We supply teaching equipment to university robotics labs. For courses in automated driving we need a four-wheel autonomous research rover at 1/18 scale that steers and drives like a road car.

1. Volume: 100 a year.
2. Size: at most 270 mm long, 200 mm wide with the wheels straight, and 190 mm high with antennas. Mass: at most 1.6 kg ready to drive, plus 0.2 kg of accessories on the roof.
3. Speed: 1.3 m/s on the level. Running time: 1.5 hours per charge at an average of 20 W.
4. Climb a ramp of 1 in 5, fully loaded, on dusty boards with friction as low as 0.3.
5. Turn within a radius of 0.4 m, measured at the middle of the rear axle.
6. Cross 4 mm floor joints with all wheels on the ground. Loaded ground clearance: 12 mm.
7. Scan distances all round to 10 m (narrow shadows behind antennas are acceptable) and give three camera views ahead. Run neural networks on board.
8. Wi-Fi on 2.4 and 5 GHz, with removable RP-SMA antennas.
9. Survive a hand leaning on the roof with 100 N, a 50 N knock on the cameras, and a 50 N rearward knock on a front tyre.
10. Take wheels with the standard 12 mm model-car hexagon and M4 nut.
11. Charge in the car within four hours from our 19 V adapters (5.5 x 2.1 mm plug).
12. Battery and main electronics must be replaceable with the body shell in place.
13. Use: dry classrooms, 10 to 35 °C.
14. Cost: at most EUR 1,400 per car in parts and labour, and EUR 10,000 for all tooling.

We are a small instrument workshop. Our machine tools are small and three-axis, and two people assemble by hand.

# The design

**Grip comes before gearing**

I size the drive at the brief's limit: 1.6 kg plus 0.2 kg, or 17.7 N. A ramp of 1 in 5 needs 17.7 x 0.196 = 3.5 N of traction. With the centre of mass about 60 mm up and the accessories toward the rear, the rear wheels carry some 10.4 N on the ramp, so at a friction of 0.3 they can push with only 3.1 N. Rear drive fails. All four wheels together give 17.3 x 0.3 = 5.2 N, so all four are driven.

A motor for each axle would need a second bridge and encoder, and software to keep the two in step. I choose one 28 mm brushless motor and a 4 mm stainless shaft along the middle of the car. Each axle gets a differential: at a radius of 0.4 m the rear wheels, 152 mm apart, run on radii of 0.324 and 0.476 m, and a solid axle would scrub. There is no centre differential. In that turn the front axle's path is about 9% longer than the rear's, and the tyres must slip by that much. I accept this for its simplicity.

The motor gives 40 mN·m. Through the bevel gears alone, 35 teeth on 13, the 75 mm tyres would push with 0.04 x 2.69 / 0.0375 = 2.9 N. With rolling drag the ramp needs about 4.3 N, so I add a spur pair of 48 on 16 teeth. The centre shaft then has about 0.11 N·m after losses, which makes 7.9 N at the tyres before bevel losses. The whole ratio is 8.08, and 3,000 rpm at the motor gives 371 rpm at the wheels, or 1.46 m/s.

The acetal spur runs against a brass pinion. At the shaft's 0.19 N·m peak its teeth carry 13 N, about 11 MPa at the root. The motor's pilot sits in a milled bracket that stands on two dowels, so the 19.2 mm centre distance needs no setting by hand. One dowel stands in a slot, which takes up the scatter in their spacing.

**Wheels that rise and steer**

A rigid chassis would lift a wheel at a 4 mm joint. Each corner therefore has a lower wishbone, an upper link and an oil damper inside a coil spring. Five millimetres of damper stroke in bump and three in droop give the wheel 7.4 mm up and 4.7 mm down. The spring has 0.64 N/mm, which is 0.27 N/mm at the wheel. The accessory points are behind the lidar, so 0.2 kg there puts 0.76 N more on each rear wheel and sinks it by 2.8 mm. That leaves 4.6 mm of bump, and a threaded collar can restore the ride height.

Half shafts with pinned balls slide in slotted steel cups. The outer ball lies on the kingpin, so steering doesn't change the distance between the two balls. Each wheel runs on two 4 x 9 x 4 bearings, 7.1 mm apart. With the wheel straight, the 50 N knock right at the tyre's outer edge puts 50 x 23 / 7.1 = 162 N on the outer one and 112 N on the inner one, against a static rating of around 225 N for this size. Bearings of 4 x 8 x 3, 5.1 mm apart, would take 230 N and 180 N there, against around 140 N. All four hubs share one rim, whose hexagon seat lies 5 mm outside the tyre's middle to make room for their barrels.

For steering, a rack would need its own guides and teeth. Two bellcranks on posts, joined by a drag link, run in plain reamed holes. The knuckle arms are angled inward, so 38 degrees at the servo turns the inner wheel by 31 and the outer by 26. With the car standing on a clean floor, two front tyres of 4.4 N each, 16 mm outboard of their kingpins, resist with at most 0.8 x 4.4 x 16 x 2 = 113 N·mm. The 12 mm horn works a 16 mm arm, so the servo needs 0.085 N·m. It can hold 0.12 and stalls at 0.35. A sprung saver yields to knocks, and lugs on the knuckles stop them at 33 degrees, before the half shafts bind.

**What the tooling money buys**

A mould for a 214 mm body shell would take most or all of the tooling allowance. A thermoformed skin would need separate mounts for lidar, cameras and antennas. At 100 a year I have the shell, cover, gearboxes, suspension arms and battery case sintered in PA12, with bosses and screw holes built in. Sintering doesn't hold bearing fits, so seats are milled and pivot eyes are reamed in jigs. Those surfaces must be open to a straight tool, which is one reason why the gearboxes split at axle height.

The moulds go where 400 pieces a year justify them: a two-part mould for the ABS rims, and one for the rubber tyres. The chassis plate and upper deck are 2 mm aluminium, laser-cut flat with no bends. Small round pieces are turned: aluminium for posts, damper bodies and differential cups, stainless for pivot bushes, and heat-treated 42CrMo4 for outdrives, half shafts and stub axles.

**Seeing over the car's own roof**

A lidar low in the nose would see only forward. I put it on the roof, with its optical axis 138.5 mm above the floor. The bar of three cameras ahead of it ends at 128 mm, below the beam. Each rear antenna hides about 5 degrees, plus the width of the beam.

The computer is a bought module with a neural accelerator. It plugs into a robot board that also carries supplies, charger, motor bridge and radio. Its 8 W passes through thermal pads into a heat sink with a fan.

**Power, leads and hands**

Two 3 Ah cells would hold 21.6 Wh, only 1.1 hours at 20 W. Three in series hold 32.4 Wh, or 1.6 hours. They lie in a case on the left that plugs in as it slides home. The main switch and charging socket are on the right, clear of the tyres.

Leads rise through rubber-edged openings in the deck, and none crosses a moving joint. Camera ribbons and the lidar lead are folded, so the cover can be lifted before they are unplugged.

Assembly starts with the differentials. At each end of the shaft, pinion and differential are meshed in the hand, laid in the gearbox base and closed in. The drive line then goes on the plate, followed by suspension, steering, motor, deck and shell. Gear cover, side cover and battery slide in from the sides, the robot board drops through the roof opening, and the cover and wheels come last.

**Check against the brief**

- Volume: the processes suit 100 a year.
- Size: met, at 245 x 179 x 168 mm. At full lock the front tyres span about 204 mm.
- Mass: 1.45 kg estimated; to be weighed. The roof has two screw points for the 0.2 kg.
- Speed: 1.46 m/s at 10.8 V. Near 9 V the motor's no-load speed is 2,970 rpm and 1.3 m/s needs 2,670, so a low pack is to be tested.
- Running time: 1.6 hours at 20 W by capacity, with a new pack; to be tested. The 1.5 hours take 30 of its 32.4 Wh, so a pack that has aged by 8% misses them. Cells of more than 3 Ah must be found before release.
- Ramp: met by calculation, for traction and torque.
- Turning: met by geometry, at 0.29 to 0.34 m, depending on which front wheel sets the path; the effect of tyre slip is to be tested.
- Floor joints: met at a slow pace, with 4.6 mm of bump left at the loaded rear; to be tested at full speed.
- Clearance: met, at 16 mm loaded.
- Sensing and computing: three views and an all-round scan, met with the antenna shadows as long as accessories stay under the beam; the lidar is rated for 12 m. The module's third camera port and second USB port are assumed and must be checked before buying.
- Wi-Fi: the RP-SMA sockets and the antennas suit both bands, and the radio module is specified for both; to be tested.
- Roof load: as a flat strip 79 mm wide and 2.2 mm thick between screws 123 mm apart lengthwise, the cover would see about 48 MPa at mid-length, near the nylon's strength. That leaves no margin, so the cover is 3 mm thick: the strip then sees 48 x (2.2 / 3)² = 26 MPa, for about 8 g more. Only the two valleys beside the tail of its raised middle keep a 1.8 mm skin. The raised middle makes the cover stiffer than the strip; to be tested.
- Camera knock: about 98 N on each of two screws, or 98 / (3.14 x 2.5 x 5.2) = 2.4 MPa of shear in the nylon round their threads; to be tested.
- Wheel knock: I estimate a quarter of the nylon's strength in the front carrier. A blow right at the tyre's outer edge puts 162 N on the outer wheel bearing, under its static rating of around 225 N; to be tested. Both figures are for a straight wheel. Once the saver has let it turn to its stop, a blow on the tread's front outer edge puts (42 x 22 + 27 x 36) / 7.1 = 267 N on that bearing, over its rating, and up to 360 N on a stop lug. The hubs need larger or wider-spaced bearings, and lugs and carrier must be worked out for this position.
- Wheel fitting: met for wheels with up to 3 mm of material between hexagon and nut.
- Charging: 3 Ah at 1.2 A takes 2.5 hours plus the final taper; to be tested.
- Service: met, though the left rear wheel must come off before the battery slides out.
- Environment: dry use suits the open chassis; cooling at 35 °C is to be tested.
- Cost: not costed; parts and labour must be priced against EUR 1,400, and both moulds and the jigs against EUR 10,000, before release. Sintered nylon, flat sheet, bought bevel gears and only two moulded pieces serve it.

Two more weak spots remain. Play in the steering leaves about half a degree each way at the left wheel; if the car wanders, bellcranks and drag link need closer bores. At full bump and full lock the tyre clears the body skirt by under 2 mm, which I'll measure on the first car; if it rubs, the skirt must be cut back.

design.py (build123d, millimetres) builds the pieces and their assembly, and ends with product, the parts list, where each made piece names the folder of its shop programs. Its other words: bodies: what moves as one, the first standing still; joins: how the copies of a body hold; joints: a tree, each at 0 in the pose drawn; stops: copies that meet at the end of a range; loops: pins that close a linkage; couples: gears, screws, belts and cables; rolls: how it runs on the floor; springs: their two ends; cables: drawn only; order: each copy with the way it comes from, and how far; show: about six seconds of the product at work; along: threaded on before the wire is fixed; yearly: how many are made in a year; spec: the ratings, loads, sizes and flows of such a product; drives: what moves each axis; tools: tool points with their payload. Part 1 of 4:

FILE: design.py
"""1/18 autonomous teaching car: shaft-driven 4WD chassis, lidar, three cameras.

The car drives toward -y and its left side is +x. Pieces of an axle are measured from the
middle of its differential: x outward, y toward the middle of the car, z up.
Turned outlines are lists of (diameter, z).
"""

from math import acos, atan2, cos, degrees, hypot, pi, radians, sin, sqrt, tan

from build123d import *


# ---------------------------------------------------------------- main sizes
WHEELBASE, TRACK = 170, 152
TYRE_D, TYRE_W = 75, 27
AXLE_Z = TYRE_D / 2
PLATE_T = 2
FLOOR_Z = 21  # top of the chassis plate
DECK_Z = 61  # underside of the upper deck
FLOOR = FLOOR_Z - AXLE_Z
PCB_T = 1.6
LEAD_IN = 0.4
GAP = 0.15  # side play of printed eyes and forks
PLAY = 0.3  # of whatever is laid in a printed hole
FIT = 0.04  # off a turned post, bush or pilot in a reamed hole
PRESS, SLIP = 0.02, 0.03  # of ground pins in reamed holes
DOWEL_D, DOWEL_OUT = 2, 1.8  # dowels that stand in the chassis plate
DOWEL_SLOT, DOWEL_LEAD_IN = 0.6, 0.3  # travel of the motor mount's second dowel in its slot; chamfer of the plate's dowel holes
PILOT, CLEAR, SINK_D = 1.9, 2.7, 5  # holes for 2.5 mm thread-forming screws
PILOT_2, CLEAR_2 = 1.5, 2.2  # holes for 2 mm screws

# ---------------------------------------------------------------- shell and cover
SHELL_X, SHELL_WALL, SHELL_EDGE_R = 44.5, 3.5, 0.9
NOSE_X, NOSE_Y, NOSE_Z, NOSE_LIP_Z = 25.5, -110, 84, 70.5
TAIL_Y, TAIL_Z, TAIL_CORNER, TAIL_LIP_Z = 104, 97, 7, 74
RIM_T = 8  # depth of the nose and tail decks
SKIRT_Y, SKIRT_Z, SKIRT_EDGE_Z = (-70, 72), 58.5, 63
ARCH = [(-74, NOSE_Z), (8, 98.7), (68, TAIL_Z)]  # (y, z) on the shell's top edge
NOSE_WINDOW = (33.5, -99.8, -71)  # half width, front, back
TAIL_WINDOW = (27, 73, 98)
LUG_X, LUG_W = 11.5, 9
LUG_Y = (-78, 83.5)  # shell screws, front and rear
TAIL_LUG_Z = 95
CLAMP_T = 5
COVER_X, COVER_Y, COVER_Z, COVER_T = 39.5, (-65, 64.5), 103, 3
COVER_SCREWS = [(s * 36.3, y) for y in (-61.8, 61.3) for s in (1, -1)]
COVER_FOOT, COVER_GRIP, COVER_SEAM = 5, 2.7, 0.35
HUMP = [(-66, 38.5, 32.5), (-38, 38.5, 31.5), (-10, 38, 29), (28, 34, 27), (66, 29.5, 25)]  # y, half width at foot and top
HUMP_CORNER, HUMP_BLEND = [(39, -65, 85), (32.6, -56.4, 103.5)], 2.5  # the slanted front edges, and their radius
SCOOP = (-12, 55, 30, 38.4, 92.5)  # front, back, inner x, outer x, floor

# ---------------------------------------------------------------- sensors
LIDAR_Y, LIDAR_W, LIDAR_HOLES = 8.5, 50, 39
LIDAR_BASE_H, LIDAR_BAND_H, LIDAR_H, LIDAR_HEAD_D = 23.5, 4.5, 49.5, 45
LIDAR_CLEAR = 2.9  # ISO 273 medium for M2.5
LIDAR_PLUG = (11.5, -LIDAR_W / 2 - 1.5)  # lead outlet
BAR_W, BAR_H, BAR_D, BAR_R, BAR_WALL = 66, 25, 11.5, 4.5, 1.5
BAR_Y = -54  # front of the camera bar
PANE_T, FACE_T = 1, 1  # a clear pane, and the black mask behind it
CAMERAS = [(x, -2.5) for x in (-19, 0, 19)]  # from the middle of the bar
LAMPS = [(k * 13.5, 6) for k in range(-2, 3)]
CAMERA_W, CAMERA_H, LENS_D, LAMP_D = 8.5, 5.2, 6, 5.5
BAR_SCREWS_X, BAR_SCREWS_Y, BAR_PAD_T = 9.5, 4.6, 4.8
RIBBON_SLOT = 12.4  # for a 22-way ribbon
CAMERA_PCB_T = 0.8
CAMERA_BOARD = (60, 17.5, 2)  # width, height, rise above the middle of the bar
CAMERA_BOARD_HOLES = [(s * 27, -3.5) for s in (1, -1)]
LAMP_PADS = (3.5, 2.9)
CAMERA_BOARD_Y = PANE_T + PLAY + CAMERA_H
ANTENNA_X, ANTENNA_Y, ANTENNA_H = 33.5, 90.5, 71
ACCESSORY_SCREWS, ACCESSORY_Z = [(s * 12.5, 46.5) for s in (1, -1)], 100.5  # behind the lidar; seat of their heads
ACCESSORY_BOSS = (6.5, 8.5)  # diameter, depth under the seat
LAMP_LEAD_X, LAMP_BRIDGES_Y, LIDAR_BRIDGE = -22, (-25, 3), (9, 4)  # bridges under the cover keep both leads out of the fan
BRIDGE_WINDOW, BRIDGE_R, BRIDGE_WALL, BRIDGE_L = (8.5, 4.8), 0.5, 1.5, 8  # the window passes the leads' plugs

# ---------------------------------------------------------------- battery case
BAY_X, BAY_Y, BAY_WALL = (3.5, 45.5), (-28, 66), 1.6
BAY_SEAM_Z, BAY_TOP_Z = 48, 60
BAY_NOTCH = (23.5, 45.6)  # room for the spur gear
BAY_POSTS = [(10, -30.5), (40.5, 61)]  # lid screws
BAY_FEET = [*BAY_POSTS, (28.5, 61)]
GAUGE_Z, BUTTON_Y, BUTTON_D, PIPE_D = 53.5, -11, 7, 3.5
BUTTON_PLAY = (-0.1, 0.4)  # out to the lid, in to the switch
GAUGE_Y = [8 + k * 9.6 for k in range(4)]
GAUGE_BOARD = (39.5, -17, 43, 9)  # face x, front y, back y, height
CELL_D, PACK_L = 18.8, 69  # wrapped 18650 cells
PACK_PAD = (16, 2, 20)  # foam behind the pack, squeezed to 1.4
DOCK_Y, DOCK_W, DOCK_H, DOCK_LIP = 28, 16, 8, 1.2  # the case plugs in as it slides home
DOCK_X, DOCK_BLADES = (-7, 2), [k * 3 - 4.5 for k in range(4)]  # the fixed plug: pack, thermistor, wake, ground
DOCK_SCREWS = [(sum(DOCK_X) / 2, DOCK_Y + y) for y in (-5, 5)]
BAY_TOE, PLATE_LIP = (1.5, 6, 4), 0.6  # out, long and high, at the case's rear corner; the plate's edge beyond the case
SIDE_FEET = [(-40.5, -14), (-40.5, 32)]
SWITCH_AT, JACK_AT = (32, 52.5), (12, 50)  # (y, z) on the right side, clear of the tyres

# ---------------------------------------------------------------- drive line
SHAFT_BEARING, HUB_BEARING, DIFF_BEARING = (4, 8, 3), (4, 9, 4), (8, 12, 3.5)  # MF84ZZ, 684ZZ, MF128ZZ
SHAFT_FLANGE, DIFF_FLANGE = (9.2, 0.6), (13.6, 0.8)  # of the MF84ZZ on the centre shaft, and of the MF128ZZ
SHAFT_D, SHAFT_L, FLAT = 4, 148, 0.5
BEVEL_M, CROWN_TEETH, BEVEL_TEETH, BEVEL_FACE = 0.8, 35, 13, 3.6
DIFF_M, SIDE_TEETH, SPIDER_TEETH, DIFF_FACE = 0.7, 14, 10, 2
SPUR_M, SPUR_TEETH, PINION_TEETH, BACKLASH = 0.6, 48, 16, 0.06
BEVEL_HUB, BEVEL_GRUB, BEVEL_BACK = 8, 17.2, 20  # the pinion's hub, its set screw, and its nose toward the bearing
BEVEL_RECESS, SHAFT_PLAY = 0.7, 0.2  # round mouth of its D-bore; the shoulders of the shaft's flats stop this far from the D-bores
CUP_D, CUP_BORE, CUP_FLOOR, CUP_FACE, CUP_BACK = 20, 13, 4.7, -5.5, 7.8
DIFF_SHOULDER, DIFF_PCD, DIFF_PIN_D = 8, 16.6, 2
SHIM_T = 0.2  # two shims of 0.1 at each gearbox bearing set the bevel gears' mesh
DIFF_SEAT, SHAFT_SEAT = DIFF_SHOULDER + SHIM_T, BEVEL_BACK + SHIM_T
DIFF_END = DIFF_SEAT + DIFF_BEARING[2]
THRUST_X, THRUST_Y = DIFF_SEAT + DIFF_FLANGE[1] + SLIP, SHAFT_SEAT + SHAFT_FLANGE[1]  # walls behind the flanges
SEAL_D, SEAL_W = 5.7, 1.3  # groove for an O-ring 4 x 1
JOINT_X, KINGPIN_X = 17.5, 60  # centres of the half shaft's balls
BALL_D, BALL_END, BONE_D, NECK_R, DRIVE_PIN_D = 5, 2.2, 2.6, 1, 2
SOCKET_D, SOCKET_BORE, SLOT_W = 8, 5.1, 2.2
STUB_DEPTH, OUTDRIVE_DEPTH = 3.2, 2.7  # of the sockets, beyond the balls' centres
BONE_L = KINGPIN_X - JOINT_X
STEM_END, SIDE_BACK = 1.2, CUP_FLOOR - 0.1
SIDE_HUB, SEAL_Z = 6.5, 7.1  # bore for the side gear's hub, and its floor, where the seal begins
RING_D, RING_WIRE, RING_Z = 3.2, 0.8, (2, 2.9)  # groove for a snap ring DIN 7993 A4
HUB_SEATS = (4.5, 11.5)  # hub bearings, from the kingpin
HUB_END = HUB_SEATS[1] + HUB_BEARING[2]
HUB_SPACER = (4.1, 5.4, 3.1)  # 0.1 longer than the web between the seats, so that the wheel nut never loads the balls
HUB_RINGS = (HUB_SEATS[0], HUB_SEATS[0] + HUB_BEARING[2] + HUB_SPACER[2])
HUB_SEAT_D = HUB_BEARING[1] - 0.03  # machined, a light press fit in nylon
WHEEL_PIN_D, WHEEL_PIN_X = 1.5, 16.45
HEX_AF, HEX_X = 12, (15.9, 21)  # 12 mm model-car wheel hexagon
HEX_CORNERS, HEX_CHAMFER = 13.6, 1.6  # turned to clear the round corners of the rim's pocket
HEX_NOSE = (HUB_SPACER[1], HUB_RINGS[1] + HUB_BEARING[2])  # bears on the inner ring alone
AXLE_END = 29
MOTOR_X = -SPUR_M * (SPUR_TEETH + PINION_TEETH) / 2
MOTOR_Y, MOTOR_D, MOTOR_L, MOTOR_SHAFT, MOTOR_HOLES = 41, 28, 24.5, 3.175, 16
MOUNT_T, MOUNT_X, MOUNT_TOP = 5, (-14, 13), 13
MOUNT_FEET, MOUNT_DOWELS, MOUNT_DOWEL_L = (-9, 9), (-4, 4), 6
MOTOR_PILOT, HOLDER, MAGNET = (10, 1.5), (8, 4.5), (6, 2.5)  # diameter and length
MOTOR_TAIL = 3.5  # length of the rear shaft
HOLDER_BORE, HOLDER_POCKET, HOLDER_FLOOR, HOLDER_CHAMFER = 3.2, 6.1, 3, 0.2  # glued seats of rear shaft and magnet
PINION_Y, PINION_W, PINION_L, PINION_HUB = 48, 5.5, 10, 8
SPUR_Y, SPUR_W, SPUR_L, SPUR_HUB, SPUR_PIN, SPUR_PIN_HOLE = 48, 5, 9.8, 10, 7.4, 1.6
GUARD_Y, GUARD_WALL, GUARD_FEET = (MOTOR_Y + MOUNT_T + PLAY, 59.6), 1.2, [(-29.5, 53), (-16, 62)]
ENCODER_W, ENCODER_HOLES, ENCODER_RISE = 24.6, 19, 8  # on two pillars on the motor's back
ENCODER_Y = MOTOR_Y - MOTOR_L - ENCODER_RISE - PCB_T

# ---------------------------------------------------------------- gearbox and suspension
BOX_X, BOX_R, BOX_NOSE = 10.3, 16.8, 25
BOX_BOSS = (19, 12)  # round each differential bearing: diameter, outer face
BOX_FEET = [(4.5, 21.5), (-4.5, 21.5), (4, -8)]
BOX_SCREWS, BOX_SCREW_Z = [(7.4, 22), (-7.4, 22), (4.5, -13.8)], 6
BOX_DOWELS, BOX_DOWEL_L = [(8, 17.5), (-8, 17.5)], 22  # each passes from the plate through the base into the cap
CAP_DOWEL_DEPTH = BOX_DOWEL_L - DOWEL_OUT + FLOOR + 0.8
DECK_SCREWS = [(5.5, 15.2), (-5.5, 15.2)]
TOWER_SCREWS = [(5.5, 20.3), (-5.5, 20.3)]  # (x, z)
TOWER_Y, TOWER_FOOT, TOWER_TOP = (-2, 3), BOX_R + 0.3, 51.5
TOWER_EARS = ((16.5, 22), 6, 4)  # on the front tower's top corners: x, back, height
HINGE_X, ARM_L, HINGE_Z, HINGE_D = 13.5, 40, -10, 2.5
HINGE_BORE = HINGE_D + SLIP  # reamed
ARM_T, ARM_ROOT, ARM_TIP, FORK_DEPTH = 5, 12.8, 10.5, 3.8
HUB_W, HUB_WEB, HINGE_EYE = 12, 6, 6  # a hub's eye on the outer pin holds the wheel's toe
ARM_END = HINGE_X + ARM_L
INNER_PIN = (-18.8, 36)  # start and length
LINK_X, LINK_Z = 19.5, 18.5
EYE_D, EYE_W, BUSH_D, BUSH_FLANGE = 7, 4, 4, (6, 0.7)
BUSH_L, BUSH_SEAT = EYE_W + 2 * GAP, 6.4  # a bush stands on its flange, on a boss of this size
BUSH_H, EYE_RISE = BUSH_L + BUSH_FLANGE[1], BUSH_FLANGE[1] + BUSH_L / 2
KNUCKLE_Z, BARREL_D = 10, 14
CARRIER_X, CARRIER_W, CARRIER_WINDOW = (-9.5, -5), 15, (6, 9.2)  # back of the C, from the kingpin
CARRIER_CHAMFER = 0.5  # its edges clear the round corners of the wishbone's fork
STEER_STOP = 33  # the knuckle's lugs meet the carrier here; the half shaft would bind from 37
BUMPER_X, BUMPER_Y, BUMPER_Z = 17, (-23, -13), (-13, -5.5)
BUMPER_FLOOR = (-11, -8)  # the low middle of the bumper
BUMPER_POCKETS = (BOX_X + 0.4, -BOX_R - 0.2, BUMPER_Y[0] + 1.8)  # half width, front of the open and of the shallow one
BUMPER_CHAMFERS, BUMPER_R = (2.5, 1.5), 3  # front edges below and above; top of each end
BUMPER_SCREWS = [(7, -19.6), (-7, -19.6)]
PIN_SEATS = (INNER_PIN[0] - 0.7, sum(INNER_PIN) + 0.7)  # floors of the holes in bumper and gearbox

# ---------------------------------------------------------------- damper, along its axis from the top eye
DAMPER_TOP, DAMPER_FOOT = (16, 48.5), (42, HINGE_Z)
DAMPER_SEAT = 5.6  # faces of tower and wishbone that carry its bushes
DAMPER_Y = -DAMPER_SEAT - EYE_RISE
DAMPER_L = hypot(DAMPER_FOOT[0] - DAMPER_TOP[0], DAMPER_FOOT[1] - DAMPER_TOP[1])
DAMPER_D, DAMPER_BORE, DAMPER_PITCH = 11, 7, 0.75
BODY_TOP, BODY_FLOOR, BODY_END = 6.5, 34, 40
CAP_THREAD, COLLAR_THREAD = 8, 10
COLLAR_Z, COLLAR_D, COLLAR_H = 21, 14, 3
GUIDE_D, GUIDE_L = 6, 3.5
ROD_D, ROD_PITCH, ROD_L, ROD_THREAD, PISTON_H = 2.5, 0.45, 24, 6, 4
BUMP, DROOP = 5, 3  # strokes; the bump stop keeps a steered tyre off the skirt
ROD_TOP = BODY_FLOOR - DROOP - PISTON_H
SEAT_Z, SEAT_D = 52, 13.2
SPRING_D, SPRING_WIRE, SPRING_COILS, SPRING_FREE = 12.8, 0.9, 6, 35
SPRING_L = SEAT_Z - COLLAR_Z - COLLAR_H

# ---------------------------------------------------------------- steering
POST_X, POST_Y, POST_D, POST_FOOT = 22, -53, 5, 5
TIE_ARM, DRAG_ARM, SAVER_ARM, HORN_L = 15, 15, 16, 12
LEVER_T = 5
HORN_GAP = 1  # between the saver's arm and the side cover under it
STEER_ARM = (-1.5, 15)  # ball on the knuckle, from the kingpin
BALL_RISE, BALL_H, LINK_BALL_D = 3.4, 5.8, 4.8
DRAG_Z, HORN_Z = 48, 52  # top faces of the rear and saver arms
SERVO_AT = (HORN_L - POST_X - SAVER_ARM, -24, FLOOR_Z + 0.5)
SERVO_W, SERVO_Y, SERVO_TAB_Z, SERVO_HOLES = 13, (-6.5, 22.5), (17, 19), (-9.5, 25.5)
SERVO_LOCK = 38  # turns the inner wheel by 31 degrees and the outer by 26
TIE_ROD_L, SERVO_ROD_L = 25, 18

# ---------------------------------------------------------------- wheel, from the middle of the tyre
LIP_D, BEAD_D = 61, 57.4
LIP_T, RIM_FILLET = 2.5, 0.8  # the lip reaches under the step of the dish; inside corners
TYRE_BORE = BEAD_D - 1  # stretched on to the rim
SPOKES, SPOKE_W, SPOKE_T = 10, 1.5, 2.8
HEX_FLOOR = KINGPIN_X + HEX_X[1] - TRACK / 2
HEX_POCKET = (HEX_AF + 0.16, 6, 1)  # across the flats at its floor, depth, corner radius
NUT_FLOOR = HEX_FLOOR + 2.5
TREAD_PITCHES, TREAD_DEPTH, TYRE_WALL, FOAM_W = 16, 0.8, 2.5, 18
TYRE_GROOVES = [(0, 1.2), (8.2, 0.6), (-8.2, 0.6)]  # (place, width), right round

# ---------------------------------------------------------------- electronics
STANDOFF_L = 8
BOARD_Z = DECK_Z + STANDOFF_L
ON_BOARD = BOARD_Z + PCB_T
BOARD_X, BOARD_Y = 37, (-54, 50)
BOARD_HOLES = [(s * 33, y) for y in (-44, 46) for s in (1, -1)]
BOARD_TAB = (11.5, 63)  # carries the radio: half width, back
RADIO_AT, RADIO_SIZE, RADIO_PLUGS = (0, 56), (18, 12, 2.4), (5, 4)
MODULE_AT, MODULE_SIZE, MODULE_RISE = (0, -17), (55, 40), 3
MODULE_PLUGS = (-24, 16.5)  # x of the side plug, y of the other two
MODULE_HOLES = [(s * 24, t * 16.5) for t in (-1, 1) for s in (1, -1)]
MODULE_SOCKETS = [(0, MODULE_PLUGS[1], 0), (0, -MODULE_PLUGS[1], 0), (MODULE_PLUGS[0], 0, 90)]  # x, y, turn
SOCKET_SIZE, SOCKET_SLOT = (22.6, 3.4, 2.9), (21, 2, 1)  # DF40, 100 ways at 0.4, for a 3 mm stack
PROCESSOR, MEMORY, MEMORY_X = (17, 16, 1.5), (10, 16, 1), 17
PROCESSOR_PAD, MEMORY_PAD, PAD_SQUEEZE = 1, 1.5, 0.3  # thermal pads, free
SINK_FOOT, SINK_BASE, SINK_H = PROCESSOR[2] + PROCESSOR_PAD - PAD_SQUEEZE, 2.5, 9
FAN_W, FAN_H, FAN_HOLES = 30, 7, 24
DECK_SLOTS, DECK_SLOT = [(s * 25, 56) for s in (1, -1)], (23, 11, 3.5)  # width, length, corner
TRIM_T, TRIM_LIP = 0.7, 1.2  # rubber on the edges that the leads pass
DECK_NOTCH = (-31, -10, 28)  # on the right side: depth x, from y, to y
BOARD_NOTCH = (-31, 7, 17)
GAUGE_SWITCH = (6, 3.5, 2.5)
CAMERA_PLUG_Y = -49
SERVICE_Y, SERVICE_WINDOW, RECOVERY_Y = -30, (13, 7.4), 0  # USB-C socket and recovery button, through the shell's right side
PLUGS = {  # keyed sockets on the robot board
    "battery": (22, 45), "switch": (-31, 36), "charge": (32.8, 9), "motor": (MOTOR_X, 45), "encoder": (-31, 24), "servo": (-32.8, -16),
    "pack signals": (32.8, 38.3), "lidar": (5, 45), "fan": (32.8, -25), "lamps": (-24, 16),
}


# ================================================================ features
CUT, KEEP = Mode.SUBTRACT, Mode.INTERSECT
X, Y, Z = Vector(1, 0, 0), Vector(0, 1, 0), Vector(0, 0, 1)


def outline(points):
    """A closed sketch through (u, v) corners; a third number rounds that corner."""
    with BuildSketch() as sketch:
        Polygon(*[p[:2] for p in points], align=None)
        for u, v, radius in (p for p in points if len(p) == 3):
            fillet(sketch.vertices().sort_by_distance((u, v, 0))[0], radius)
    return sketch.sketch


def both_sides(half):
    """The corners of one half, and their mirror image."""
    return [*half, *[(-p[0], *p[1:]) for p in reversed(half) if p[0]]]


def rounded(centre, width, length, radius, grow=0):
    """A sketch of a rectangle with round corners, grown all round."""
    return outline([(centre[0] + s * (width / 2 + grow), centre[1] + t * (length / 2 + grow), radius + grow) for s, t in ((1, 1), (-1, 1), (-1, -1), (1, -1))])


def bar_between(points, width):
    """A sketch of a round-ended bar through the points."""
    with BuildSketch() as sketch:
        for a, b in zip(points, points[1:]):
            with Locations(((a[0] + b[0]) / 2, (a[1] + b[1]) / 2)):
                SlotCenterToCenter(hypot(b[0] - a[0], b[1] - a[1]), width, degrees(atan2(b[1] - a[1], b[0] - a[0])))
    return sketch.sketch


def pad(axis, sketch, start, end, mode=Mode.ADD):
    """Extrudes a sketch along an axis. It is drawn in (y, z) for X, (x, z) for Y and (x, y) for Z."""
    plane = Plane.YZ if axis == X else Plane.XZ if axis == Y else Plane.XY
    extrude(Pos(axis * start) * (plane * sketch), amount=end - start, dir=axis, mode=mode)


def boss(axis, centres, d, start, end, mode=Mode.ADD):
    with BuildSketch() as sketch:
        with Locations(*centres):
            Circle(d / 2)
    pad(axis, sketch.sketch, start, end, mode)


def bore(axis, centres, d, start, end):
    boss(axis, centres, d, start, end, CUT)


def block(x, y, z, radius=0, mode=Mode.ADD):
    """A box between limits, with its upright edges rounded."""
    corners = [(x[0], y[0]), (x[1], y[0]), (x[1], y[1]), (x[0], y[1])]
    pad(Z, outline([(*c, radius) if radius else c for c in corners]), *z, mode)


def turned(profile, at=(0, 0, 0), mode=Mode.ADD):
    """Revolves a closed (diameter, z) outline about Z."""
    section = Plane.XZ * outline([(p[0] / 2, *p[1:]) for p in profile])
    revolve(Pos(at) * section, Axis(at, Z), mode=mode)


def countersink(centres, d, top, face, way):
    """90 degree countersinks in the face at z = face; way points into the metal."""
    for x, y in centres:
        turned([(0, 0), (top, 0), (d, way * (top - d) / 2), (0, way * (top - d) / 2)], (x, y, face), CUT)


def lead_in(axis, centres, d, face, way, size=LEAD_IN):
    """Chamfers the mouths of bores in the face at that place on the axis; way points into the piece."""
    plane = Plane.YZ if axis == X else Plane.XZ if axis == Y else Plane.XY
    for centre in centres:
        mouth = Plane(plane.from_local_coords(centre) + axis * face, z_dir=axis * way)
        add(mouth * Solid.make_cone(d / 2 + size, d / 2 - 0.1, size + 0.1), mode=CUT)


def sign(value):
    return 1 if value > 0 else -1


def span(half):
    return (-half, half)


def square(pitch):
    return [(s * pitch / 2, t * pitch / 2) for t in (-1, 1) for s in (1, -1)]


def polar(radius, angle):
    return (radius * cos(radians(angle)), radius * sin(radians(angle)))


def on_axle(points, end):
    """Plan places on the car of (x, y) places on the front (-1) or rear (1) axle."""
    return [(-end * x, end * (WHEELBASE / 2 - y)) for x, y in points]


def tooth_gap(module, teeth, backlash):
    """The gap between two 20 degree involute teeth, on +X."""
    pitch, angle = module * teeth / 2, radians(20)
    base, root, tip = pitch * cos(angle), pitch - 1.25 * module, pitch + 1.3 * module

    def flank(radius, side):
        roll = acos(min(base / radius, 1))
        half = (pi * module / 2 + backlash) / (2 * pitch) + tan(roll) - roll - tan(angle) + angle
        return polar(radius, side * degrees(half))

    with BuildSketch() as gap:
        with BuildLine():
            for side in (1, -1):
                ThreePointArc(flank(max(base, root), side), flank(pitch, side), flank(tip, side))
                if base > root:
                    Line(flank(root, side), flank(base, side))
            Line(flank(root, 1), flank(root, -1))
            Line(flank(tip, 1), flank(tip, -1))
        make_face()
    return gap.sketch


def spur_teeth(teeth, width):
    """Cuts spur teeth into a blank that stands on z = 0, with a tooth on +X."""
    with BuildSketch() as gaps:
        with PolarLocations(0, teeth, 180 / teeth):
            add(tooth_gap(SPUR_M, teeth, BACKLASH))
    pad(Z, gaps.sketch, 0, width, CUT)


def bevel_gear(module, teeth, mate, face, back):
    """A straight bevel gear about Z with its apex at the origin and a gap on +X; back closes its outline."""
    cone, length = atan2(teeth, mate), module * hypot(teeth, mate) / 2
    toe = 1 - face / length

    def point(height, share):
        return (2 * share * (length * sin(cone) + height * cos(cone)), share * (length * cos(cone) - height * sin(cone)))

    turned([point(-1.4 * module, toe), point(0.9 * module, toe), point(0.9 * module, 1), point(-1.4 * module, 1), *back, (0, back[-1][1]), (0, point(-1.4 * module, toe)[1])])
    gap, heel = tooth_gap(module, teeth / cos(cone), 2 * BACKLASH).face(), Z * (length / cos(cone))
    ends = [Plane(heel * k, (cos(cone), 0, -sin(cone)), (sin(cone), 0, cos(cone))) * gap.transform_geometry(Matrix([[k, 0, 0, 0], [0, k, 0, 0], [0, 0, k, 0]])) for k in (toe - 0.03, 1.03)]
    cutter = Solid.make_loft([end.outer_wire() for end in ends], ruled=True)
    with PolarLocations(0, teeth):
        add(cutter, mode=CUT)


def d_bore(start, end, flat_on, play=0):
    """A bore for the 4 mm shaft with its flat toward the direction flat_on, in degrees."""
    with BuildSketch() as sketch:
        Circle((SHAFT_D + play) / 2)
        with Locations(polar(SHAFT_D - FLAT, flat_on)):
            Rectangle(SHAFT_D, SHAFT_D, flat_on, mode=CUT)
    pad(Z, sketch.sketch, start, end, CUT)


def arch_z(y):
    """Height of the shell's top edge."""
    arc = Edge.make_three_point_arc(*[Vector(*p) for p in ARCH])
    return arc.arc_center.Y + sqrt(arc.radius**2 - (y - arc.arc_center.X) ** 2)


def side_view(drop, bottom):
    """The side view under the shell's top edge, lowered by drop."""
    top = [(y, z - drop) for y, z in ARCH]
    with BuildSketch() as sketch:
        with BuildLine():
            ThreePointArc(*top)
            Polyline(top[2], (TAIL_Y, top[2][1]), (TAIL_Y, bottom), (NOSE_Y, bottom), (NOSE_Y, top[0][1]), top[0])
        make_face()
    return sketch.sketch


# ================================================================ body
def make_shell():
    inside, (front, back) = SHELL_X - SHELL_WALL, SKIRT_Y
    corner_y, nose_under, tail_under = NOSE_Y + SHELL_X - NOSE_X, NOSE_Z - RIM_T, TAIL_Z - RIM_T
    with BuildPart() as shell:
        pad(Z, outline(both_sides([(NOSE_X, NOSE_Y, 3), (SHELL_X, corner_y, 3), (SHELL_X, TAIL_Y - TAIL_CORNER, 4), (SHELL_X - TAIL_CORNER, TAIL_Y, 4)])), SKIRT_Z, COVER_Z)
        pad(X, side_view(0, SKIRT_Z), *span(SHELL_X), KEEP)
        tops = shell.faces().filter_by(lambda face: face.normal_at().Z > 0.5)
        fillet(tops.edges().filter_by(lambda edge: sum(edge in face.edges() for face in tops) == 1), SHELL_EDGE_R)
        # wheel arches, the step over the battery case, and the chamfer along the skirts
        pad(X, outline([(NOSE_Y, 50), (NOSE_Y, NOSE_LIP_Z), (-99, NOSE_LIP_Z, 3), (-94, nose_under, 4), (-76, nose_under, 3), (front, 68, 2), (front, 50)]), *span(SHELL_X), CUT)
        pad(X, outline([(back, 50), (back, tail_under, 7), (TAIL_Y - 2.5, tail_under), (TAIL_Y - 2.5, TAIL_LIP_Z), (TAIL_Y, TAIL_LIP_Z), (TAIL_Y, 50)]), *span(SHELL_X), CUT)
        block(span(SHELL_X), (BAY_Y[0] - 7, back), (SKIRT_Z, BAY_TOP_Z + 0.5), mode=CUT)
        for s in (1, -1):
            pad(Y, outline([(s * SHELL_X, SKIRT_EDGE_Z), (s * (SHELL_X - 2), SKIRT_Z), (s * SHELL_X, SKIRT_Z)]), front, back, CUT)
        # hollow underside, with air ways through both bulkheads
        pad(Z, outline(both_sides([(NOSE_X - 1, NOSE_Y + 2.5), (inside + 1, corner_y + 1), (inside + 1, corner_y + 5)])), SKIRT_Z, nose_under, CUT)
        block(span(inside), (front + 2.5, back - 2.5), (SKIRT_Z, NOSE_Z - 2), mode=CUT)
        block(span(inside), (BAR_Y + 14, back - 2.5), (SKIRT_Z, tail_under), mode=CUT)
        block(span(inside - 1), (front - 1, back + 1), (SKIRT_Z, NOSE_LIP_Z - 2), mode=CUT)
        block(span(30), (front - 7, front + 3), (SKIRT_Z, nose_under), mode=CUT)
        block(span(37), (back - 3, back + 8), (SKIRT_Z, tail_under), mode=CUT)
        # opening for the cover, and a pad with an insert under each of its corners
        block(span(COVER_X + COVER_SEAM), (COVER_Y[0] - COVER_SEAM, COVER_Y[1] + COVER_SEAM), (SKIRT_Z + 15, COVER_Z), 1 + COVER_SEAM, CUT)
        for x, y in COVER_SCREWS:
            seat = cover_seat(y)
            block(sorted((x - 3.5 * sign(x), sign(x) * (inside + 1))), sorted((y - 3.5 * sign(y), (front + 1 if y < 0 else back - 1))), (seat - 6, seat))
            bore(Z, [(x, y)], 3, seat - 6, seat)
        # windows round the shock towers, each with two lugs
        x, a, b = NOSE_WINDOW
        pad(Z, outline(both_sides([(x - 6.5, a, 3), (x, a + 6.5, 3), (x, b, 4), (LUG_X + LUG_W / 2, b, 1.5), (LUG_X + LUG_W / 2, LUG_Y[0] - 3.7, 2), (LUG_X - LUG_W / 2, LUG_Y[0] - 3.7, 2), (LUG_X - LUG_W / 2, b, 1.5)])), nose_under, COVER_Z, CUT)
        x, a, b = TAIL_WINDOW
        pad(Z, outline(both_sides([(LUG_X - LUG_W / 2, a, 1.5), (LUG_X - LUG_W / 2, LUG_Y[1] + 4, 2), (LUG_X + LUG_W / 2, LUG_Y[1] + 4, 2), (LUG_X + LUG_W / 2, a, 1.5), (x, a, 3), (x, b, 4)])), tail_under, COVER_Z, CUT)
        block(span(x - 4), (LUG_Y[1] - 3.7, b - 4), (TAIL_LUG_Z, COVER_Z), mode=CUT)
        bore(Z, [(s * LUG_X, LUG_Y[0]) for s in (1, -1)], 3.4, nose_under, COVER_Z)
        for s in (1, -1):  # slots take up the scatter between the towers
            pad(Z, bar_between([(s * LUG_X, LUG_Y[1] + dy) for dy in span(0.5)], 3.4), nose_under, COVER_Z, CUT)
        # antenna sockets: RP-SMA bulkhead, 6.5 hole over a pocket for its hexagon
        sockets = [(s * ANTENNA_X, ANTENNA_Y) for s in (1, -1)]
        bore(Z, sockets, 6.5, tail_under, TAIL_Z)
        with BuildSketch(Plane.XY.offset(tail_under)):
            with Locations(*sockets):
                RegularPolygon(4.15, 6, major_radius=False, rotation=30)
        extrude(amount=RIM_T - 2.5, mode=CUT)
        # way in for a USB-C plug, and a pin hole for the recovery button
        pad(X, rounded((SERVICE_Y, ON_BOARD + 1.6), *SERVICE_WINDOW, 3), -SHELL_X, -inside, CUT)
        bore(X, [(RECOVERY_Y, ON_BOARD + 0.7)], 3, -SHELL_X, -inside)
    return shell.part


def cover_seat(y):
    return round(arch_z(y) - COVER_FOOT, 1)


def hump(wall):
    """The raised middle of the cover, or with a wall the room under it."""
    front, back = COVER_Y
    top = COVER_Z - wall
    with BuildPart() as raised:
        for y, foot, crown in HUMP:
            lean = (foot - crown) / (COVER_Z - arch_z(y))
            with BuildSketch(Plane.XZ.offset(-y)):
                add(outline(both_sides([(foot + 3 * lean - wall, arch_z(y) - 3 - wall), (crown - wall / 2, top, 2.5)])))
        loft()
        pad(X, outline([(front - 1.4 + wall, 82), (BAR_Y - 2.5 + wall, top + 0.1, 2), (36, top + 0.1), (56 - wall / 2, top - 1.2, 4), (back - 1 - wall, TAIL_Z - 1 - wall), (back - 1 - wall, 82)]), *span(60), KEEP)
        block(span(COVER_X - 0.5 - wall), COVER_Y, (80, COVER_Z + 1), mode=KEEP)
    return raised.part


def scoop(side, wall):
    """The wedge-shaped valley beside the hump's tail, or with a wall the skin under it. The hump's flank rolls over into it, and its end leans back."""
    front, back, inner, outer, floor = SCOOP
    edge, top = outer + wall / 2, COVER_Z + 12
    with BuildPart() as wedge:
        for y, x, z in ((front - wall, outer - 1.6, arch_z(front) + 1), (back - 1 + wall / 2, inner, floor), (back + 2 + wall / 2, inner - 1.5, floor + 7)):
            flank = [(x - wall - 1, top), (x - wall - 1, z - wall)] if wall else [(x - 6, top), (x - 6, z + 12.5), (x + 0.2, z + 4.5, 7), (x + 0.6, z, 0.8)]
            with BuildSketch(Plane.XZ.offset(-y)):
                add(outline([(side * p[0], *p[1:]) for p in (*flank, (edge, z - wall), (edge, top))]))
        loft(ruled=True)
    return wedge.part


def corner_blend(side):
    """What rounding takes off a slanted front edge of the hump."""
    with BuildPart() as shaving:
        for x, y, z in HUMP_CORNER:
            with BuildSketch(Plane.XY.offset(z)):
                add(outline([(side * (x + dx), y + dy, *r) for dx, dy, *r in ((-4, -0.3), (-0.1, 0.1, HUMP_BLEND), (1.2, 4), (3, 4), (3, -3), (-4, -3))]))
        loft(ruled=True)
    return shaving.part


def lead_bridge(x, y):
    """A loop under the cover's plateau, through which a lead runs lengthwise."""
    width, height = BRIDGE_WINDOW
    with BuildSketch() as bridge:
        add(outline(both_sides([(width / 2 + BRIDGE_WALL, -height - BRIDGE_WALL, BRIDGE_R + BRIDGE_WALL), (width / 2 + BRIDGE_WALL, COVER_T / 2)])))
        add(rounded((0, -height / 2), width, height, BRIDGE_R), mode=CUT)
    pad(Y, Pos(x, COVER_Z - COVER_T) * bridge.sketch, y - BRIDGE_L / 2, y + BRIDGE_L / 2)


def make_cover():
    with BuildPart() as raised:
        add(hump(0))
        add([corner_blend(s) for s in (1, -1)], mode=CUT)
    with BuildPart() as room:
        pad(X, side_view(COVER_T, 70), *span(SHELL_X))
        add(hump(COVER_T))
        add([scoop(s, 1.8) for s in (1, -1)], mode=CUT)
        for x, y in COVER_SCREWS:
            bore(Z, [(x, y)], 10, cover_seat(y), COVER_Z)
    with BuildPart() as cover:
        block(span(COVER_X), COVER_Y, (80, COVER_Z), 1)
        pad(X, side_view(0, 75), *span(SHELL_X), KEEP)
        add(raised.part)
        add([room.part, scoop(1, 0), scoop(-1, 0)], mode=CUT)
        # corner screws in counterbores; the hump is scalloped round the front pair
        for x, y in COVER_SCREWS:
            turned([(0, 0), (2.5, 0), (2.5, COVER_GRIP), (4.4, COVER_GRIP), (4.4, COVER_FOOT + 0.6), (6.2, COVER_FOOT + 0.6), (6.2, 22), (0, 22)], (x, y, cover_seat(y)), CUT)
        # a thick pad under the camera bar; screws and cable ways for it and the lidar
        block(span(BAR_W / 2 - 5), (BAR_Y - 1, BAR_Y + BAR_D + 3), (COVER_Z - BAR_PAD_T, COVER_Z - 1), 2)
        bore(Z, [(s * BAR_SCREWS_X, BAR_Y + BAR_SCREWS_Y) for s in (1, -1)], CLEAR, COVER_Z - BAR_PAD_T, COVER_Z)
        bore(Z, [(x, LIDAR_Y + y) for x, y in square(LIDAR_HOLES)], LIDAR_CLEAR, COVER_Z - 4, COVER_Z)
        for x, _ in CAMERAS:
            block((x - RIBBON_SLOT / 2, x + RIBBON_SLOT / 2), (BAR_Y + 3.5, BAR_Y + BAR_D - 2), (COVER_Z - BAR_PAD_T, COVER_Z), 1, CUT)
        block((LIDAR_PLUG[0] - 5, LIDAR_PLUG[0] + 5), (LIDAR_Y + LIDAR_PLUG[1] - 2, LIDAR_Y + LIDAR_PLUG[1] + 2.5), (COVER_Z - 4, COVER_Z), 1, CUT)
        boss(Z, ACCESSORY_SCREWS, ACCESSORY_BOSS[0], ACCESSORY_Z - ACCESSORY_BOSS[1], COVER_Z - 2)
        bore(Z, ACCESSORY_SCREWS, PILOT_2, ACCESSORY_Z - ACCESSORY_BOSS[1], COVER_Z)
        bore(Z, ACCESSORY_SCREWS, 4.4, ACCESSORY_Z, COVER_Z)
        for x, y in [LIDAR_BRIDGE, *[(LAMP_LEAD_X, y) for y in LAMP_BRIDGES_Y]]:
            lead_bridge(x, y)
    return cover.part


def make_shell_clamp():
    """Lies on the shell's front lugs, against the back of the tower."""
    ears = [(s * LUG_X, 0) for s in (1, -1)]
    reach = -LUG_Y[0] - WHEELBASE / 2 + TOWER_Y[1] + PLAY
    with BuildPart() as clamp:
        block(span(LUG_X + 3.7), (reach, reach + 2), (0, CLAMP_T))
        for x, _ in ears:
            block((x - 3.7, x + 3.7), (reach, 0), (0, CLAMP_T))
        boss(Z, ears, 7.4, 0, CLAMP_T)
        bore(Z, ears, 3.4, 0, CLAMP_T)
    return clamp.part


def bar_outline(inset):
    return outline([(x * (BAR_W / 2 - inset), y * (BAR_H / 2 - inset), BAR_R - inset) for x, y in ((1, 1), (-1, 1), (-1, -1), (1, -1))])


def make_camera_housing():
    floor, screws = -BAR_H / 2, [(s * BAR_SCREWS_X, BAR_SCREWS_Y) for s in (1, -1)]
    with BuildPart() as housing:
        pad(Y, bar_outline(0), 0, BAR_D)
        fillet(housing.faces().sort_by(Axis.Y)[-1].edges(), 0.8)
        chamfer(housing.faces().sort_by(Axis.Y)[0].edges(), 0.3)
        pad(Y, bar_outline(BAR_WALL + 0.3), 0, BAR_D - BAR_WALL, CUT)
        # posts with inserts for the board, bosses and ribs for the screws from below, slots for the ribbons
        boss(Y, CAMERA_BOARD_HOLES, 6, CAMERA_BOARD_Y + CAMERA_PCB_T, BAR_D - 1)
        bore(Y, CAMERA_BOARD_HOLES, 3, CAMERA_BOARD_Y, BAR_D - 0.8)
        boss(Z, screws, 6, floor + 1, floor + 5.5)
        for x, y in screws:
            block((x - 3, x + 3), (y, BAR_D - 1), (floor + 1, floor + 5.5))
            block((x - 3, x + 3), (CAMERA_BOARD_Y + CAMERA_PCB_T, BAR_D - 1), (floor + 1, -floor - 1))
        bore(Z, screws, PILOT, floor, floor + 5.5)
        for x, _ in CAMERAS:
            block((x - RIBBON_SLOT / 2, x + RIBBON_SLOT / 2), (3.5, BAR_D - 2), (floor, floor + 2), 1, CUT)
        pad(Y, bar_outline(0.9), 0, PANE_T + FACE_T, CUT)
    return housing.part


def make_camera_window():
    with BuildPart() as pane:
        pad(Z, bar_outline(1.1), 0, PANE_T)
    return pane.part


def make_camera_face():
    with BuildPart() as face:
        pad(Z, bar_outline(1.1), 0, FACE_T)
        bore(Z, CAMERAS, LENS_D + 0.6, 0, FACE_T)
        bore(Z, LAMPS, LAMP_D, 0, FACE_T)
    return face.part


def bay_plan(inset):
    (a, b), (front, back), (notch_x, notch_y) = BAY_X, BAY_Y, BAY_NOTCH
    corners = [(a + inset, front + inset), (b - inset, front + inset), (b - inset, back - inset), (notch_x + inset, back - inset), (notch_x + inset, notch_y - inset), (a + inset, notch_y - inset)]
    return outline([(*c, max(2 - inset, 0.5)) for c in corners])


def make_battery_case():
    side, (out, long, high) = BAY_X[1], BAY_TOE
    with BuildPart() as case:
        pad(Z, bay_plan(0), FLOOR_Z, BAY_SEAM_Z)
        chamfer(case.faces().sort_by(Axis.Z)[-1].edges(), 0.4)
        pad(Y, outline([(side - 2, FLOOR_Z), (side + out, FLOOR_Z), (side + out, FLOOR_Z + high - out), (side, FLOOR_Z + high), (side - 2, FLOOR_Z + high)]), BAY_Y[1] - long, BAY_Y[1])
        pad(Z, bay_plan(BAY_WALL), FLOOR_Z + BAY_WALL, BAY_SEAM_Z, CUT)
        # columns for the screws of lid and plate
        boss(Z, BAY_FEET, 7.6, FLOOR_Z, BAY_SEAM_Z)
        bore(Z, BAY_FEET, PILOT, FLOOR_Z, FLOOR_Z + 7)
        bore(Z, BAY_POSTS, PILOT, BAY_SEAM_Z - 7, BAY_SEAM_Z)
    return case.part


def make_battery_lid():
    face, front, back, height = GAUGE_BOARD
    wall = BAY_X[1] - BAY_WALL
    with BuildPart() as lid:
        pad(Z, bay_plan(0), BAY_SEAM_Z, BAY_TOP_Z)
        chamfer(lid.faces().sort_by(Axis.Z)[-1].edges(), 0.6)
        pad(Z, bay_plan(BAY_WALL), BAY_SEAM_Z, BAY_TOP_Z - BAY_WALL, CUT)
        boss(Z, BAY_POSTS, 7.6, BAY_SEAM_Z, BAY_TOP_Z - 0.6)
        bore(Z, BAY_POSTS, CLEAR, BAY_SEAM_Z, BAY_TOP_Z)
        bore(Z, BAY_POSTS, 5.2, BAY_SEAM_Z + 4, BAY_TOP_Z)
        # the battery socket slides up into this notch, and the case shuts it in
        block((BAY_X[0], BAY_X[0] + BAY_WALL), (DOCK_Y - DOCK_W / 2 - GAP, DOCK_Y + DOCK_W / 2 + GAP), (BAY_SEAM_Z, BAY_SEAM_Z + DOCK_H + GAP), mode=CUT)
        # grooved ribs that take the gauge board
        for y in (front, back):
            block((face - PCB_T - 1.5, wall + 0.5), (y - 1.5, y + 1.5), (BAY_SEAM_Z + 0.5, BAY_TOP_Z - 1))
        block((face - PCB_T, face + PLAY), (front - PLAY / 2, back + PLAY / 2), (BAY_SEAM_Z, GAUGE_Z + height / 2), mode=CUT)
        # two finger notches in the top edge
        for y in (-2, 50):
            block((wall - 2.5, wall + 0.5), (y - 5, y + 5), (BAY_TOP_Z - 1.6 - 0.2, BAY_TOP_Z - 1))
            pad(Y, outline([(BAY_X[1], BAY_TOP_Z - 1.8), (wall + 0.5, BAY_TOP_Z - 0.9), (wall - 1.5, BAY_TOP_Z - 0.9), (wall - 1.5, BAY_TOP_Z), (BAY_X[1], BAY_TOP_Z)]), y - 3.5, y + 3.5, CUT)
        bore(X, [(y, GAUGE_Z) for y in GAUGE_Y], PIPE_D + 0.2, wall, BAY_X[1])
        bore(X, [(BUTTON_Y, GAUGE_Z)], BUTTON_D + 0.4, wall, BAY_X[1])
        lead_in(X, [(BUTTON_Y, GAUGE_Z)], BUTTON_D + 0.4, BAY_X[1], -1, 0.7)  # dished ring round the button
    return lid.part


PIPE = [(0, -2.8), (PIPE_D - 0.7, -2.8), (PIPE_D - 0.1, -2.5), (PIPE_D - 0.1, 0), (PIPE_D + 0.7, 0), (PIPE_D + 0.7, 0.3), (PIPE_D + 0.1, 0.6), (0, 0.6)]
BUTTON_END, BUTTON_STOP = GAUGE_BOARD[0] + GAUGE_SWITCH[2] + BUTTON_PLAY[1] - BAY_X[1], BUTTON_PLAY[0] - BAY_WALL
BUTTON = [(0, BUTTON_END), (3, BUTTON_END), (3, -2.6), (BUTTON_D + 1.4, -2.6), (BUTTON_D + 1.4, BUTTON_STOP), (BUTTON_D, BUTTON_STOP), (BUTTON_D, 0.4), (BUTTON_D - 0.8, 0.8), (0, 0.8)]


def make_light_pipe():
    with BuildPart() as pipe:
        turned(PIPE)
    return pipe.part


def make_gauge_button():
    with BuildPart() as button:
        turned(BUTTON)
    return button.part


def make_side_cover():
    """The right-hand match of the battery case; it carries the main switch and the charge socket."""
    outer, (front, back) = -BAY_X[1], BAY_Y
    with BuildPart() as cover:
        block((outer, outer + 12), BAY_Y, (FLOOR_Z, BAY_TOP_Z), 2)
        block((outer + 2, 0), (front + 2, back - 2), (FLOOR_Z, BAY_TOP_Z), mode=CUT)
        block((outer + 2, 0), (front, front + 2), (HORN_Z - LEVER_T - HORN_GAP, BAY_TOP_Z), mode=CUT)
        boss(Z, SIDE_FEET, 7, FLOOR_Z, FLOOR_Z + 8)
        bore(Z, SIDE_FEET, PILOT, FLOOR_Z, FLOOR_Z + 8)
        y, z = SWITCH_AT
        block((outer, outer + 2), (y - 6.9, y + 6.9), (z - 4.4, z + 4.4), mode=CUT)  # KCD11 cut-out
        bore(X, [JACK_AT], 8 + PLAY, outer, outer + 2)
    return cover.part


def make_bumper():
    """Also holds the outer ends of the inner hinge pins."""
    (front, back), (low, high), (below, above), (half, through, shallow) = BUMPER_Y, BUMPER_Z, BUMPER_CHAMFERS, BUMPER_POCKETS
    with BuildPart() as bumper:
        pad(X, outline([(front + below, low), (back, low), (back, high), (front + above, high), (front, high - above), (front, low + below)]), *span(BUMPER_X))
        pad(Y, outline(both_sides([(BUMPER_X, low), (BUMPER_X, high, BUMPER_R)])), front, back, KEEP)
        for y, floor in ((through, low), (shallow, BUMPER_FLOOR[1])):
            pad(Z, outline(both_sides([(half, y, 1.5), (half, back + 1)])), floor, high, CUT)
        block(span(half), BUMPER_Y, (low, BUMPER_FLOOR[0]), mode=CUT)
        bore(Z, BUMPER_SCREWS, 2.5, *BUMPER_FLOOR)
        bore(Y, [(s * HINGE_X, HINGE_Z) for s in (1, -1)], HINGE_BORE, PIN_SEATS[0], back)
        lead_in(Y, [(s * HINGE_X, HINGE_Z) for s in (1, -1)], HINGE_BORE, back, -1, 0.3)
    return bumper.part


# ================================================================ wheels
def rim_section():
    """The rim's barrel: a lip and a stepped dish outside, drafted away from the spokes."""
    edge = TYRE_W / 2
    return [(LIP_D, edge - 0.2), (LIP_D, edge - LIP_T), (BEAD_D, edge - LIP_T, RIM_FILLET / 2), (BEAD_D - 0.5, 1 - edge), (BEAD_D - 1.3, 0.5 - edge), (BEAD_D - 3, 0.5 - edge), (BEAD_D - 3.6, 3.6, 0.6), (50.5, 3.6), (50.5, 6.4), (BEAD_D - 3.8, 6.4, 0.6), (BEAD_D - 3, edge - 1.4), (BEAD_D + 0.4, edge - 1.2, RIM_FILLET / 2), (BEAD_D + 0.8, edge - 0.2)]


def spoke_face(drop):
    """The bowed outer face of the spokes, from the hub to the barrel, as (radius, z)."""
    return [(7.5, 8.4 - drop), (15, 8.9 - drop), (25.6, 6.4 - drop)]


def hex_pocket():
    """The room for the wheel hexagon, drafted, with round corners and a round foot."""
    flats, depth, corner = HEX_POCKET
    with BuildPart() as pocket:
        with BuildSketch(Plane.XY.offset(HEX_FLOOR)) as hexagon:
            RegularPolygon(flats / 2, 6, major_radius=False)
            fillet(hexagon.vertices(), corner)
        extrude(amount=-depth, taper=-0.6)
        fillet(pocket.faces().sort_by(Axis.Z)[-1].edges(), RIM_FILLET)
    return pocket.part

def make_rim():
    with BuildSketch() as spokes:
        Circle(9.5)
        with PolarLocations(0, SPOKES):
            add(bar_between([(8, 0), (13, 0)], SPOKE_W + 0.7))
            for s in (1, -1):
                add(bar_between([(12, 0), polar(27, s * 10)], SPOKE_W))
    with BuildPart() as rim:
        # ten forked spokes, cut from a bowed disc
        with BuildSketch(Plane.XZ):
            with BuildLine():
                outer, inner = ThreePointArc(*spoke_face(0)), ThreePointArc(*spoke_face(SPOKE_T))
                Line(outer @ 0, inner @ 0)
                Line(outer @ 1, inner @ 1)
            make_face()
        revolve(axis=Axis.Z)
        pad(Z, spokes.sketch, 0, TYRE_W, KEEP)
        turned(rim_section())
        turned([(0, HEX_FLOOR - 4.6), (16.6, HEX_FLOOR - 4.6), (17, 7.5), (13, 8.3), (12, NUT_FLOOR), (0, NUT_FLOOR)])
        add(hex_pocket(), mode=CUT)
        bore(Z, [(0, 0)], 4.2, 0, TYRE_W)
    return rim.part


def tyre_section(under):
    """The tyre's outside, or its carcass so far under the tread."""
    edge = TYRE_W / 2 - under / 2
    half = [(TYRE_BORE, edge - LIP_T), (LIP_D + 0.2 + under, edge - LIP_T), (LIP_D + 0.2 + under, edge - 0.3), (LIP_D + 3, edge), (TYRE_D - 2 * under, edge, 4.5 - under / 2)]
    return [*half, *[(p[0], -p[1], *p[2:]) for p in reversed(half)]]


def tread_pitch():
    """One pitch of the tread, seen from above: u round the tyre, v across it."""
    step = pi * TYRE_D / TREAD_PITCHES
    with BuildSketch() as grooves:
        for side, shift in ((1, -step / 8), (-1, step / 8)):
            add(SlotArc(Edge.make_three_point_arc((shift - 6.3, side * 2.1), (shift + 0.5, side * 2.9), (shift + 6, side * 5.2)), 1.1, mode=Mode.PRIVATE))
            add(bar_between([(shift + 5.6, side * 6.9), (shift + 6.6, side * 14)], 1))
            add(bar_between([(shift + 5.4 - step / 2, side * 5.2), (shift + 6.6 - step / 2, side * 14)], 1))
    return grooves.sketch


def make_tyre():
    floor = TYRE_D - 2 * TREAD_DEPTH + 0.4
    with BuildPart() as pitch:
        pad(Y, tread_pitch(), TYRE_D / 2 - 5, TYRE_D / 2 + 1)
    with BuildPart() as tyre:
        turned(tyre_section(0))
        with PolarLocations(0, TREAD_PITCHES):
            add(pitch.part, mode=CUT)
        turned(tyre_section(TREAD_DEPTH))
        for z, width in TYRE_GROOVES:
            turned([(floor, z - width / 2), (TYRE_D + 1, z - width / 2), (TYRE_D + 1, z + width / 2), (floor, z + width / 2)], mode=CUT)
        bore(Z, [(0, 0)], TYRE_D - 2 * TYRE_WALL, *span(FOAM_W / 2))
    return tyre.part


def make_tyre_foam():
    with BuildPart() as foam:
        boss(Z, [(0, 0)], TYRE_D - 2 * TYRE_WALL, 0, FOAM_W)
        bore(Z, [(0, 0)], TYRE_BORE, 0, FOAM_W)
    return foam.part


# ================================================================ chassis
def servo_feet():
    return [(SERVO_AT[0], SERVO_AT[1] + y) for y in SERVO_HOLES]


def plate_holes():
    """Countersunk from below."""
    return {
        "plastic": [*on_axle(BOX_FEET, -1), *on_axle(BOX_FEET, 1), *servo_feet(), *GUARD_FEET, *BAY_FEET, *SIDE_FEET],
        "metal": [(POST_X, POST_Y), (-POST_X, POST_Y), *[(MOTOR_X + x, MOTOR_Y + MOUNT_T / 2) for x in MOUNT_FEET]],
    }


def plate_dowels():
    """They place both gearboxes and the motor mount; the last stands in a slot, the others in reamed holes."""
    return [*on_axle(BOX_DOWELS, -1), *on_axle(BOX_DOWELS, 1), *[(MOTOR_X + x, MOTOR_Y + MOUNT_T / 2) for x in MOUNT_DOWELS]]


def plate_outline():
    end, wide, back = WHEELBASE / 2 + 12, BAY_X[1] + PLATE_LIP, BAY_Y[1] + 1
    toe = [(wide, back - BAY_TOE[1] - 3, 1), (wide + BAY_TOE[0], back - BAY_TOE[1] - 1.5, 1), (wide + BAY_TOE[0], back, 1.5)]
    return both_sides([(BOX_X, -end, 3), (BOX_X, 24 - end, 1), (POST_X + 6, POST_Y - 8, 5), (POST_X + 6, BAY_Y[0] - 14, 4), (wide, BAY_Y[0] - 1, 4), *toe, (BOX_X + 7, back, 3), (BOX_X, end - 24, 1), (BOX_X, end, 3)])


def make_chassis_plate():
    holes, (*dowels, (x, y)) = sum(plate_holes().values(), []), plate_dowels()
    slot = bar_between([(x + dx, y) for dx in span(DOWEL_SLOT / 2)], DOWEL_D + SLIP)
    with BuildPart() as plate:
        pad(Z, outline(plate_outline()), 0, PLATE_T)
        bore(Z, holes, CLEAR, 0, PLATE_T)
        countersink(holes, CLEAR, SINK_D, 0, 1)
        bore(Z, dowels, DOWEL_D + SLIP, 0, PLATE_T)
        lead_in(Z, dowels, DOWEL_D + SLIP, PLATE_T, -1, DOWEL_LEAD_IN)
        pad(Z, slot, 0, PLATE_T, CUT)
        chamfer(plate.edges(Select.LAST).group_by(Axis.Z)[-1], DOWEL_LEAD_IN)
    return plate.part


def deck_outline():
    end = WHEELBASE / 2 - DECK_SCREWS[0][1] + 3.9
    return both_sides([(BOX_X, -end, 3), (BOX_X, 8 - end, 3), (POST_X + 6, POST_Y - 4, 4), (BOARD_X + 2, POST_Y + 3, 4), (BOARD_X + 2, 64, 3), (BOX_X, 64, 3), (BOX_X, end, 3)])


def deck_holes():
    return [*on_axle(DECK_SCREWS, -1), *on_axle(DECK_SCREWS, 1), (POST_X, POST_Y), (-POST_X, POST_Y)]


def deck_notch():
    x, front, back = DECK_NOTCH
    return ((x - SHELL_X) / 2, (front + back) / 2), SHELL_X + x, back - front, DECK_SLOT[2]


def make_upper_deck():
    """Braces the gearboxes and steering posts, and carries the robot board."""
    with BuildPart() as deck:
        pad(Z, outline(deck_outline()), 0, PLATE_T)
        bore(Z, [*deck_holes(), *DOCK_SCREWS], CLEAR, 0, PLATE_T)
        bore(Z, BOARD_HOLES, 4.2, 0, PLATE_T)  # self-clinching M3 standoffs
        for centre in DECK_SLOTS:
            pad(Z, rounded(centre, *DECK_SLOT), 0, PLATE_T, CUT)
        pad(Z, rounded(*deck_notch()), 0, PLATE_T, CUT)
    return deck.part


CROSS_SEAT = (DIFF_BEARING[1], THRUST_X, BOX_BOSS[1], DIFF_FLANGE[0])  # milled: diameter, wall, outer face, flange
NOSE_SEAT = (SHAFT_BEARING[1], THRUST_Y, BOX_NOSE, SHAFT_FLANGE[0])


def gear_room():
    """Cuts the room for differential and pinion into either half of a gearbox; the bearings' flanges bear on its walls."""
    centre = [(0, 0)]
    bore(X, centre, BEVEL_M * CROWN_TEETH + 2, -CUP_BACK - 0.5, -2)
    bore(X, centre, CUP_D + 1.2, *span(THRUST_X))
    bore(X, centre, DIFF_BEARING[1], *span(BOX_BOSS[1]))
    bore(Y, centre, BEVEL_M * BEVEL_TEETH + 2.6, 0, BEVEL_GRUB - 2)
    bore(Y, centre, SHAFT_FLANGE[0] + 1.6, 0, THRUST_Y)
    bore(Y, centre, SHAFT_BEARING[1], 0, BOX_NOSE)
    # lead-ins for the flanges, along the split
    for axis, wall, flange in ((Y, THRUST_X, DIFF_FLANGE), (Y, -THRUST_X, DIFF_FLANGE), (X, THRUST_Y, SHAFT_FLANGE)):
        foot, tip = wall - sign(wall) * 0.1, wall + sign(wall) * LEAD_IN
        pad(axis, outline([(foot, LEAD_IN + 0.1), (tip, 0), (foot, -LEAD_IN - 0.1)]), *span(flange[0] / 2 + 0.3), CUT)


def make_gearbox_base():
    tongue = BUMPER_FLOOR[0]
    with BuildPart() as base:
        pad(X, outline([(-BOX_R, 0), (-BOX_R, tongue - 3), (-12, FLOOR), (BOX_NOSE, FLOOR), (BOX_NOSE, 0)]), *span(BOX_X))
        boss(X, [(0, 0)], BOX_BOSS[0], *span(BOX_BOSS[1]))
        split(bisect_by=Plane.XY, keep=Keep.BOTTOM)
        # ears for the hinge pins, and a tongue for the bumper
        pins = [(s * HINGE_X, HINGE_Z) for s in (1, -1)]
        pad(Y, bar_between(pins, 6.4), ARM_ROOT + 0.2, PIN_SEATS[1] + 2)
        bore(Y, pins, HINGE_BORE, ARM_ROOT, PIN_SEATS[1])
        lead_in(Y, pins, HINGE_BORE, ARM_ROOT + 0.2, 1, 0.3)
        pad(Z, bar_between(BUMPER_SCREWS, 6), tongue - 3, tongue)
        block(span(BUMPER_SCREWS[0][0] + 3), (BUMPER_SCREWS[0][1], 1 - BOX_R), (tongue - 3, tongue))
        bore(Z, BUMPER_SCREWS, CLEAR, tongue - 3, tongue)
        countersink(BUMPER_SCREWS, CLEAR, SINK_D, tongue - 3, 1)
        gear_room()
        bore(Z, BOX_FEET, PILOT, FLOOR, FLOOR + 6.7)
        bore(Z, BOX_SCREWS, PILOT, -7, 0)
        bore(Z, BOX_DOWELS, DOWEL_D - PRESS, FLOOR, 0)
        lead_in(Z, BOX_DOWELS, DOWEL_D - PRESS, 0, -1, 0.3)
    return base.part
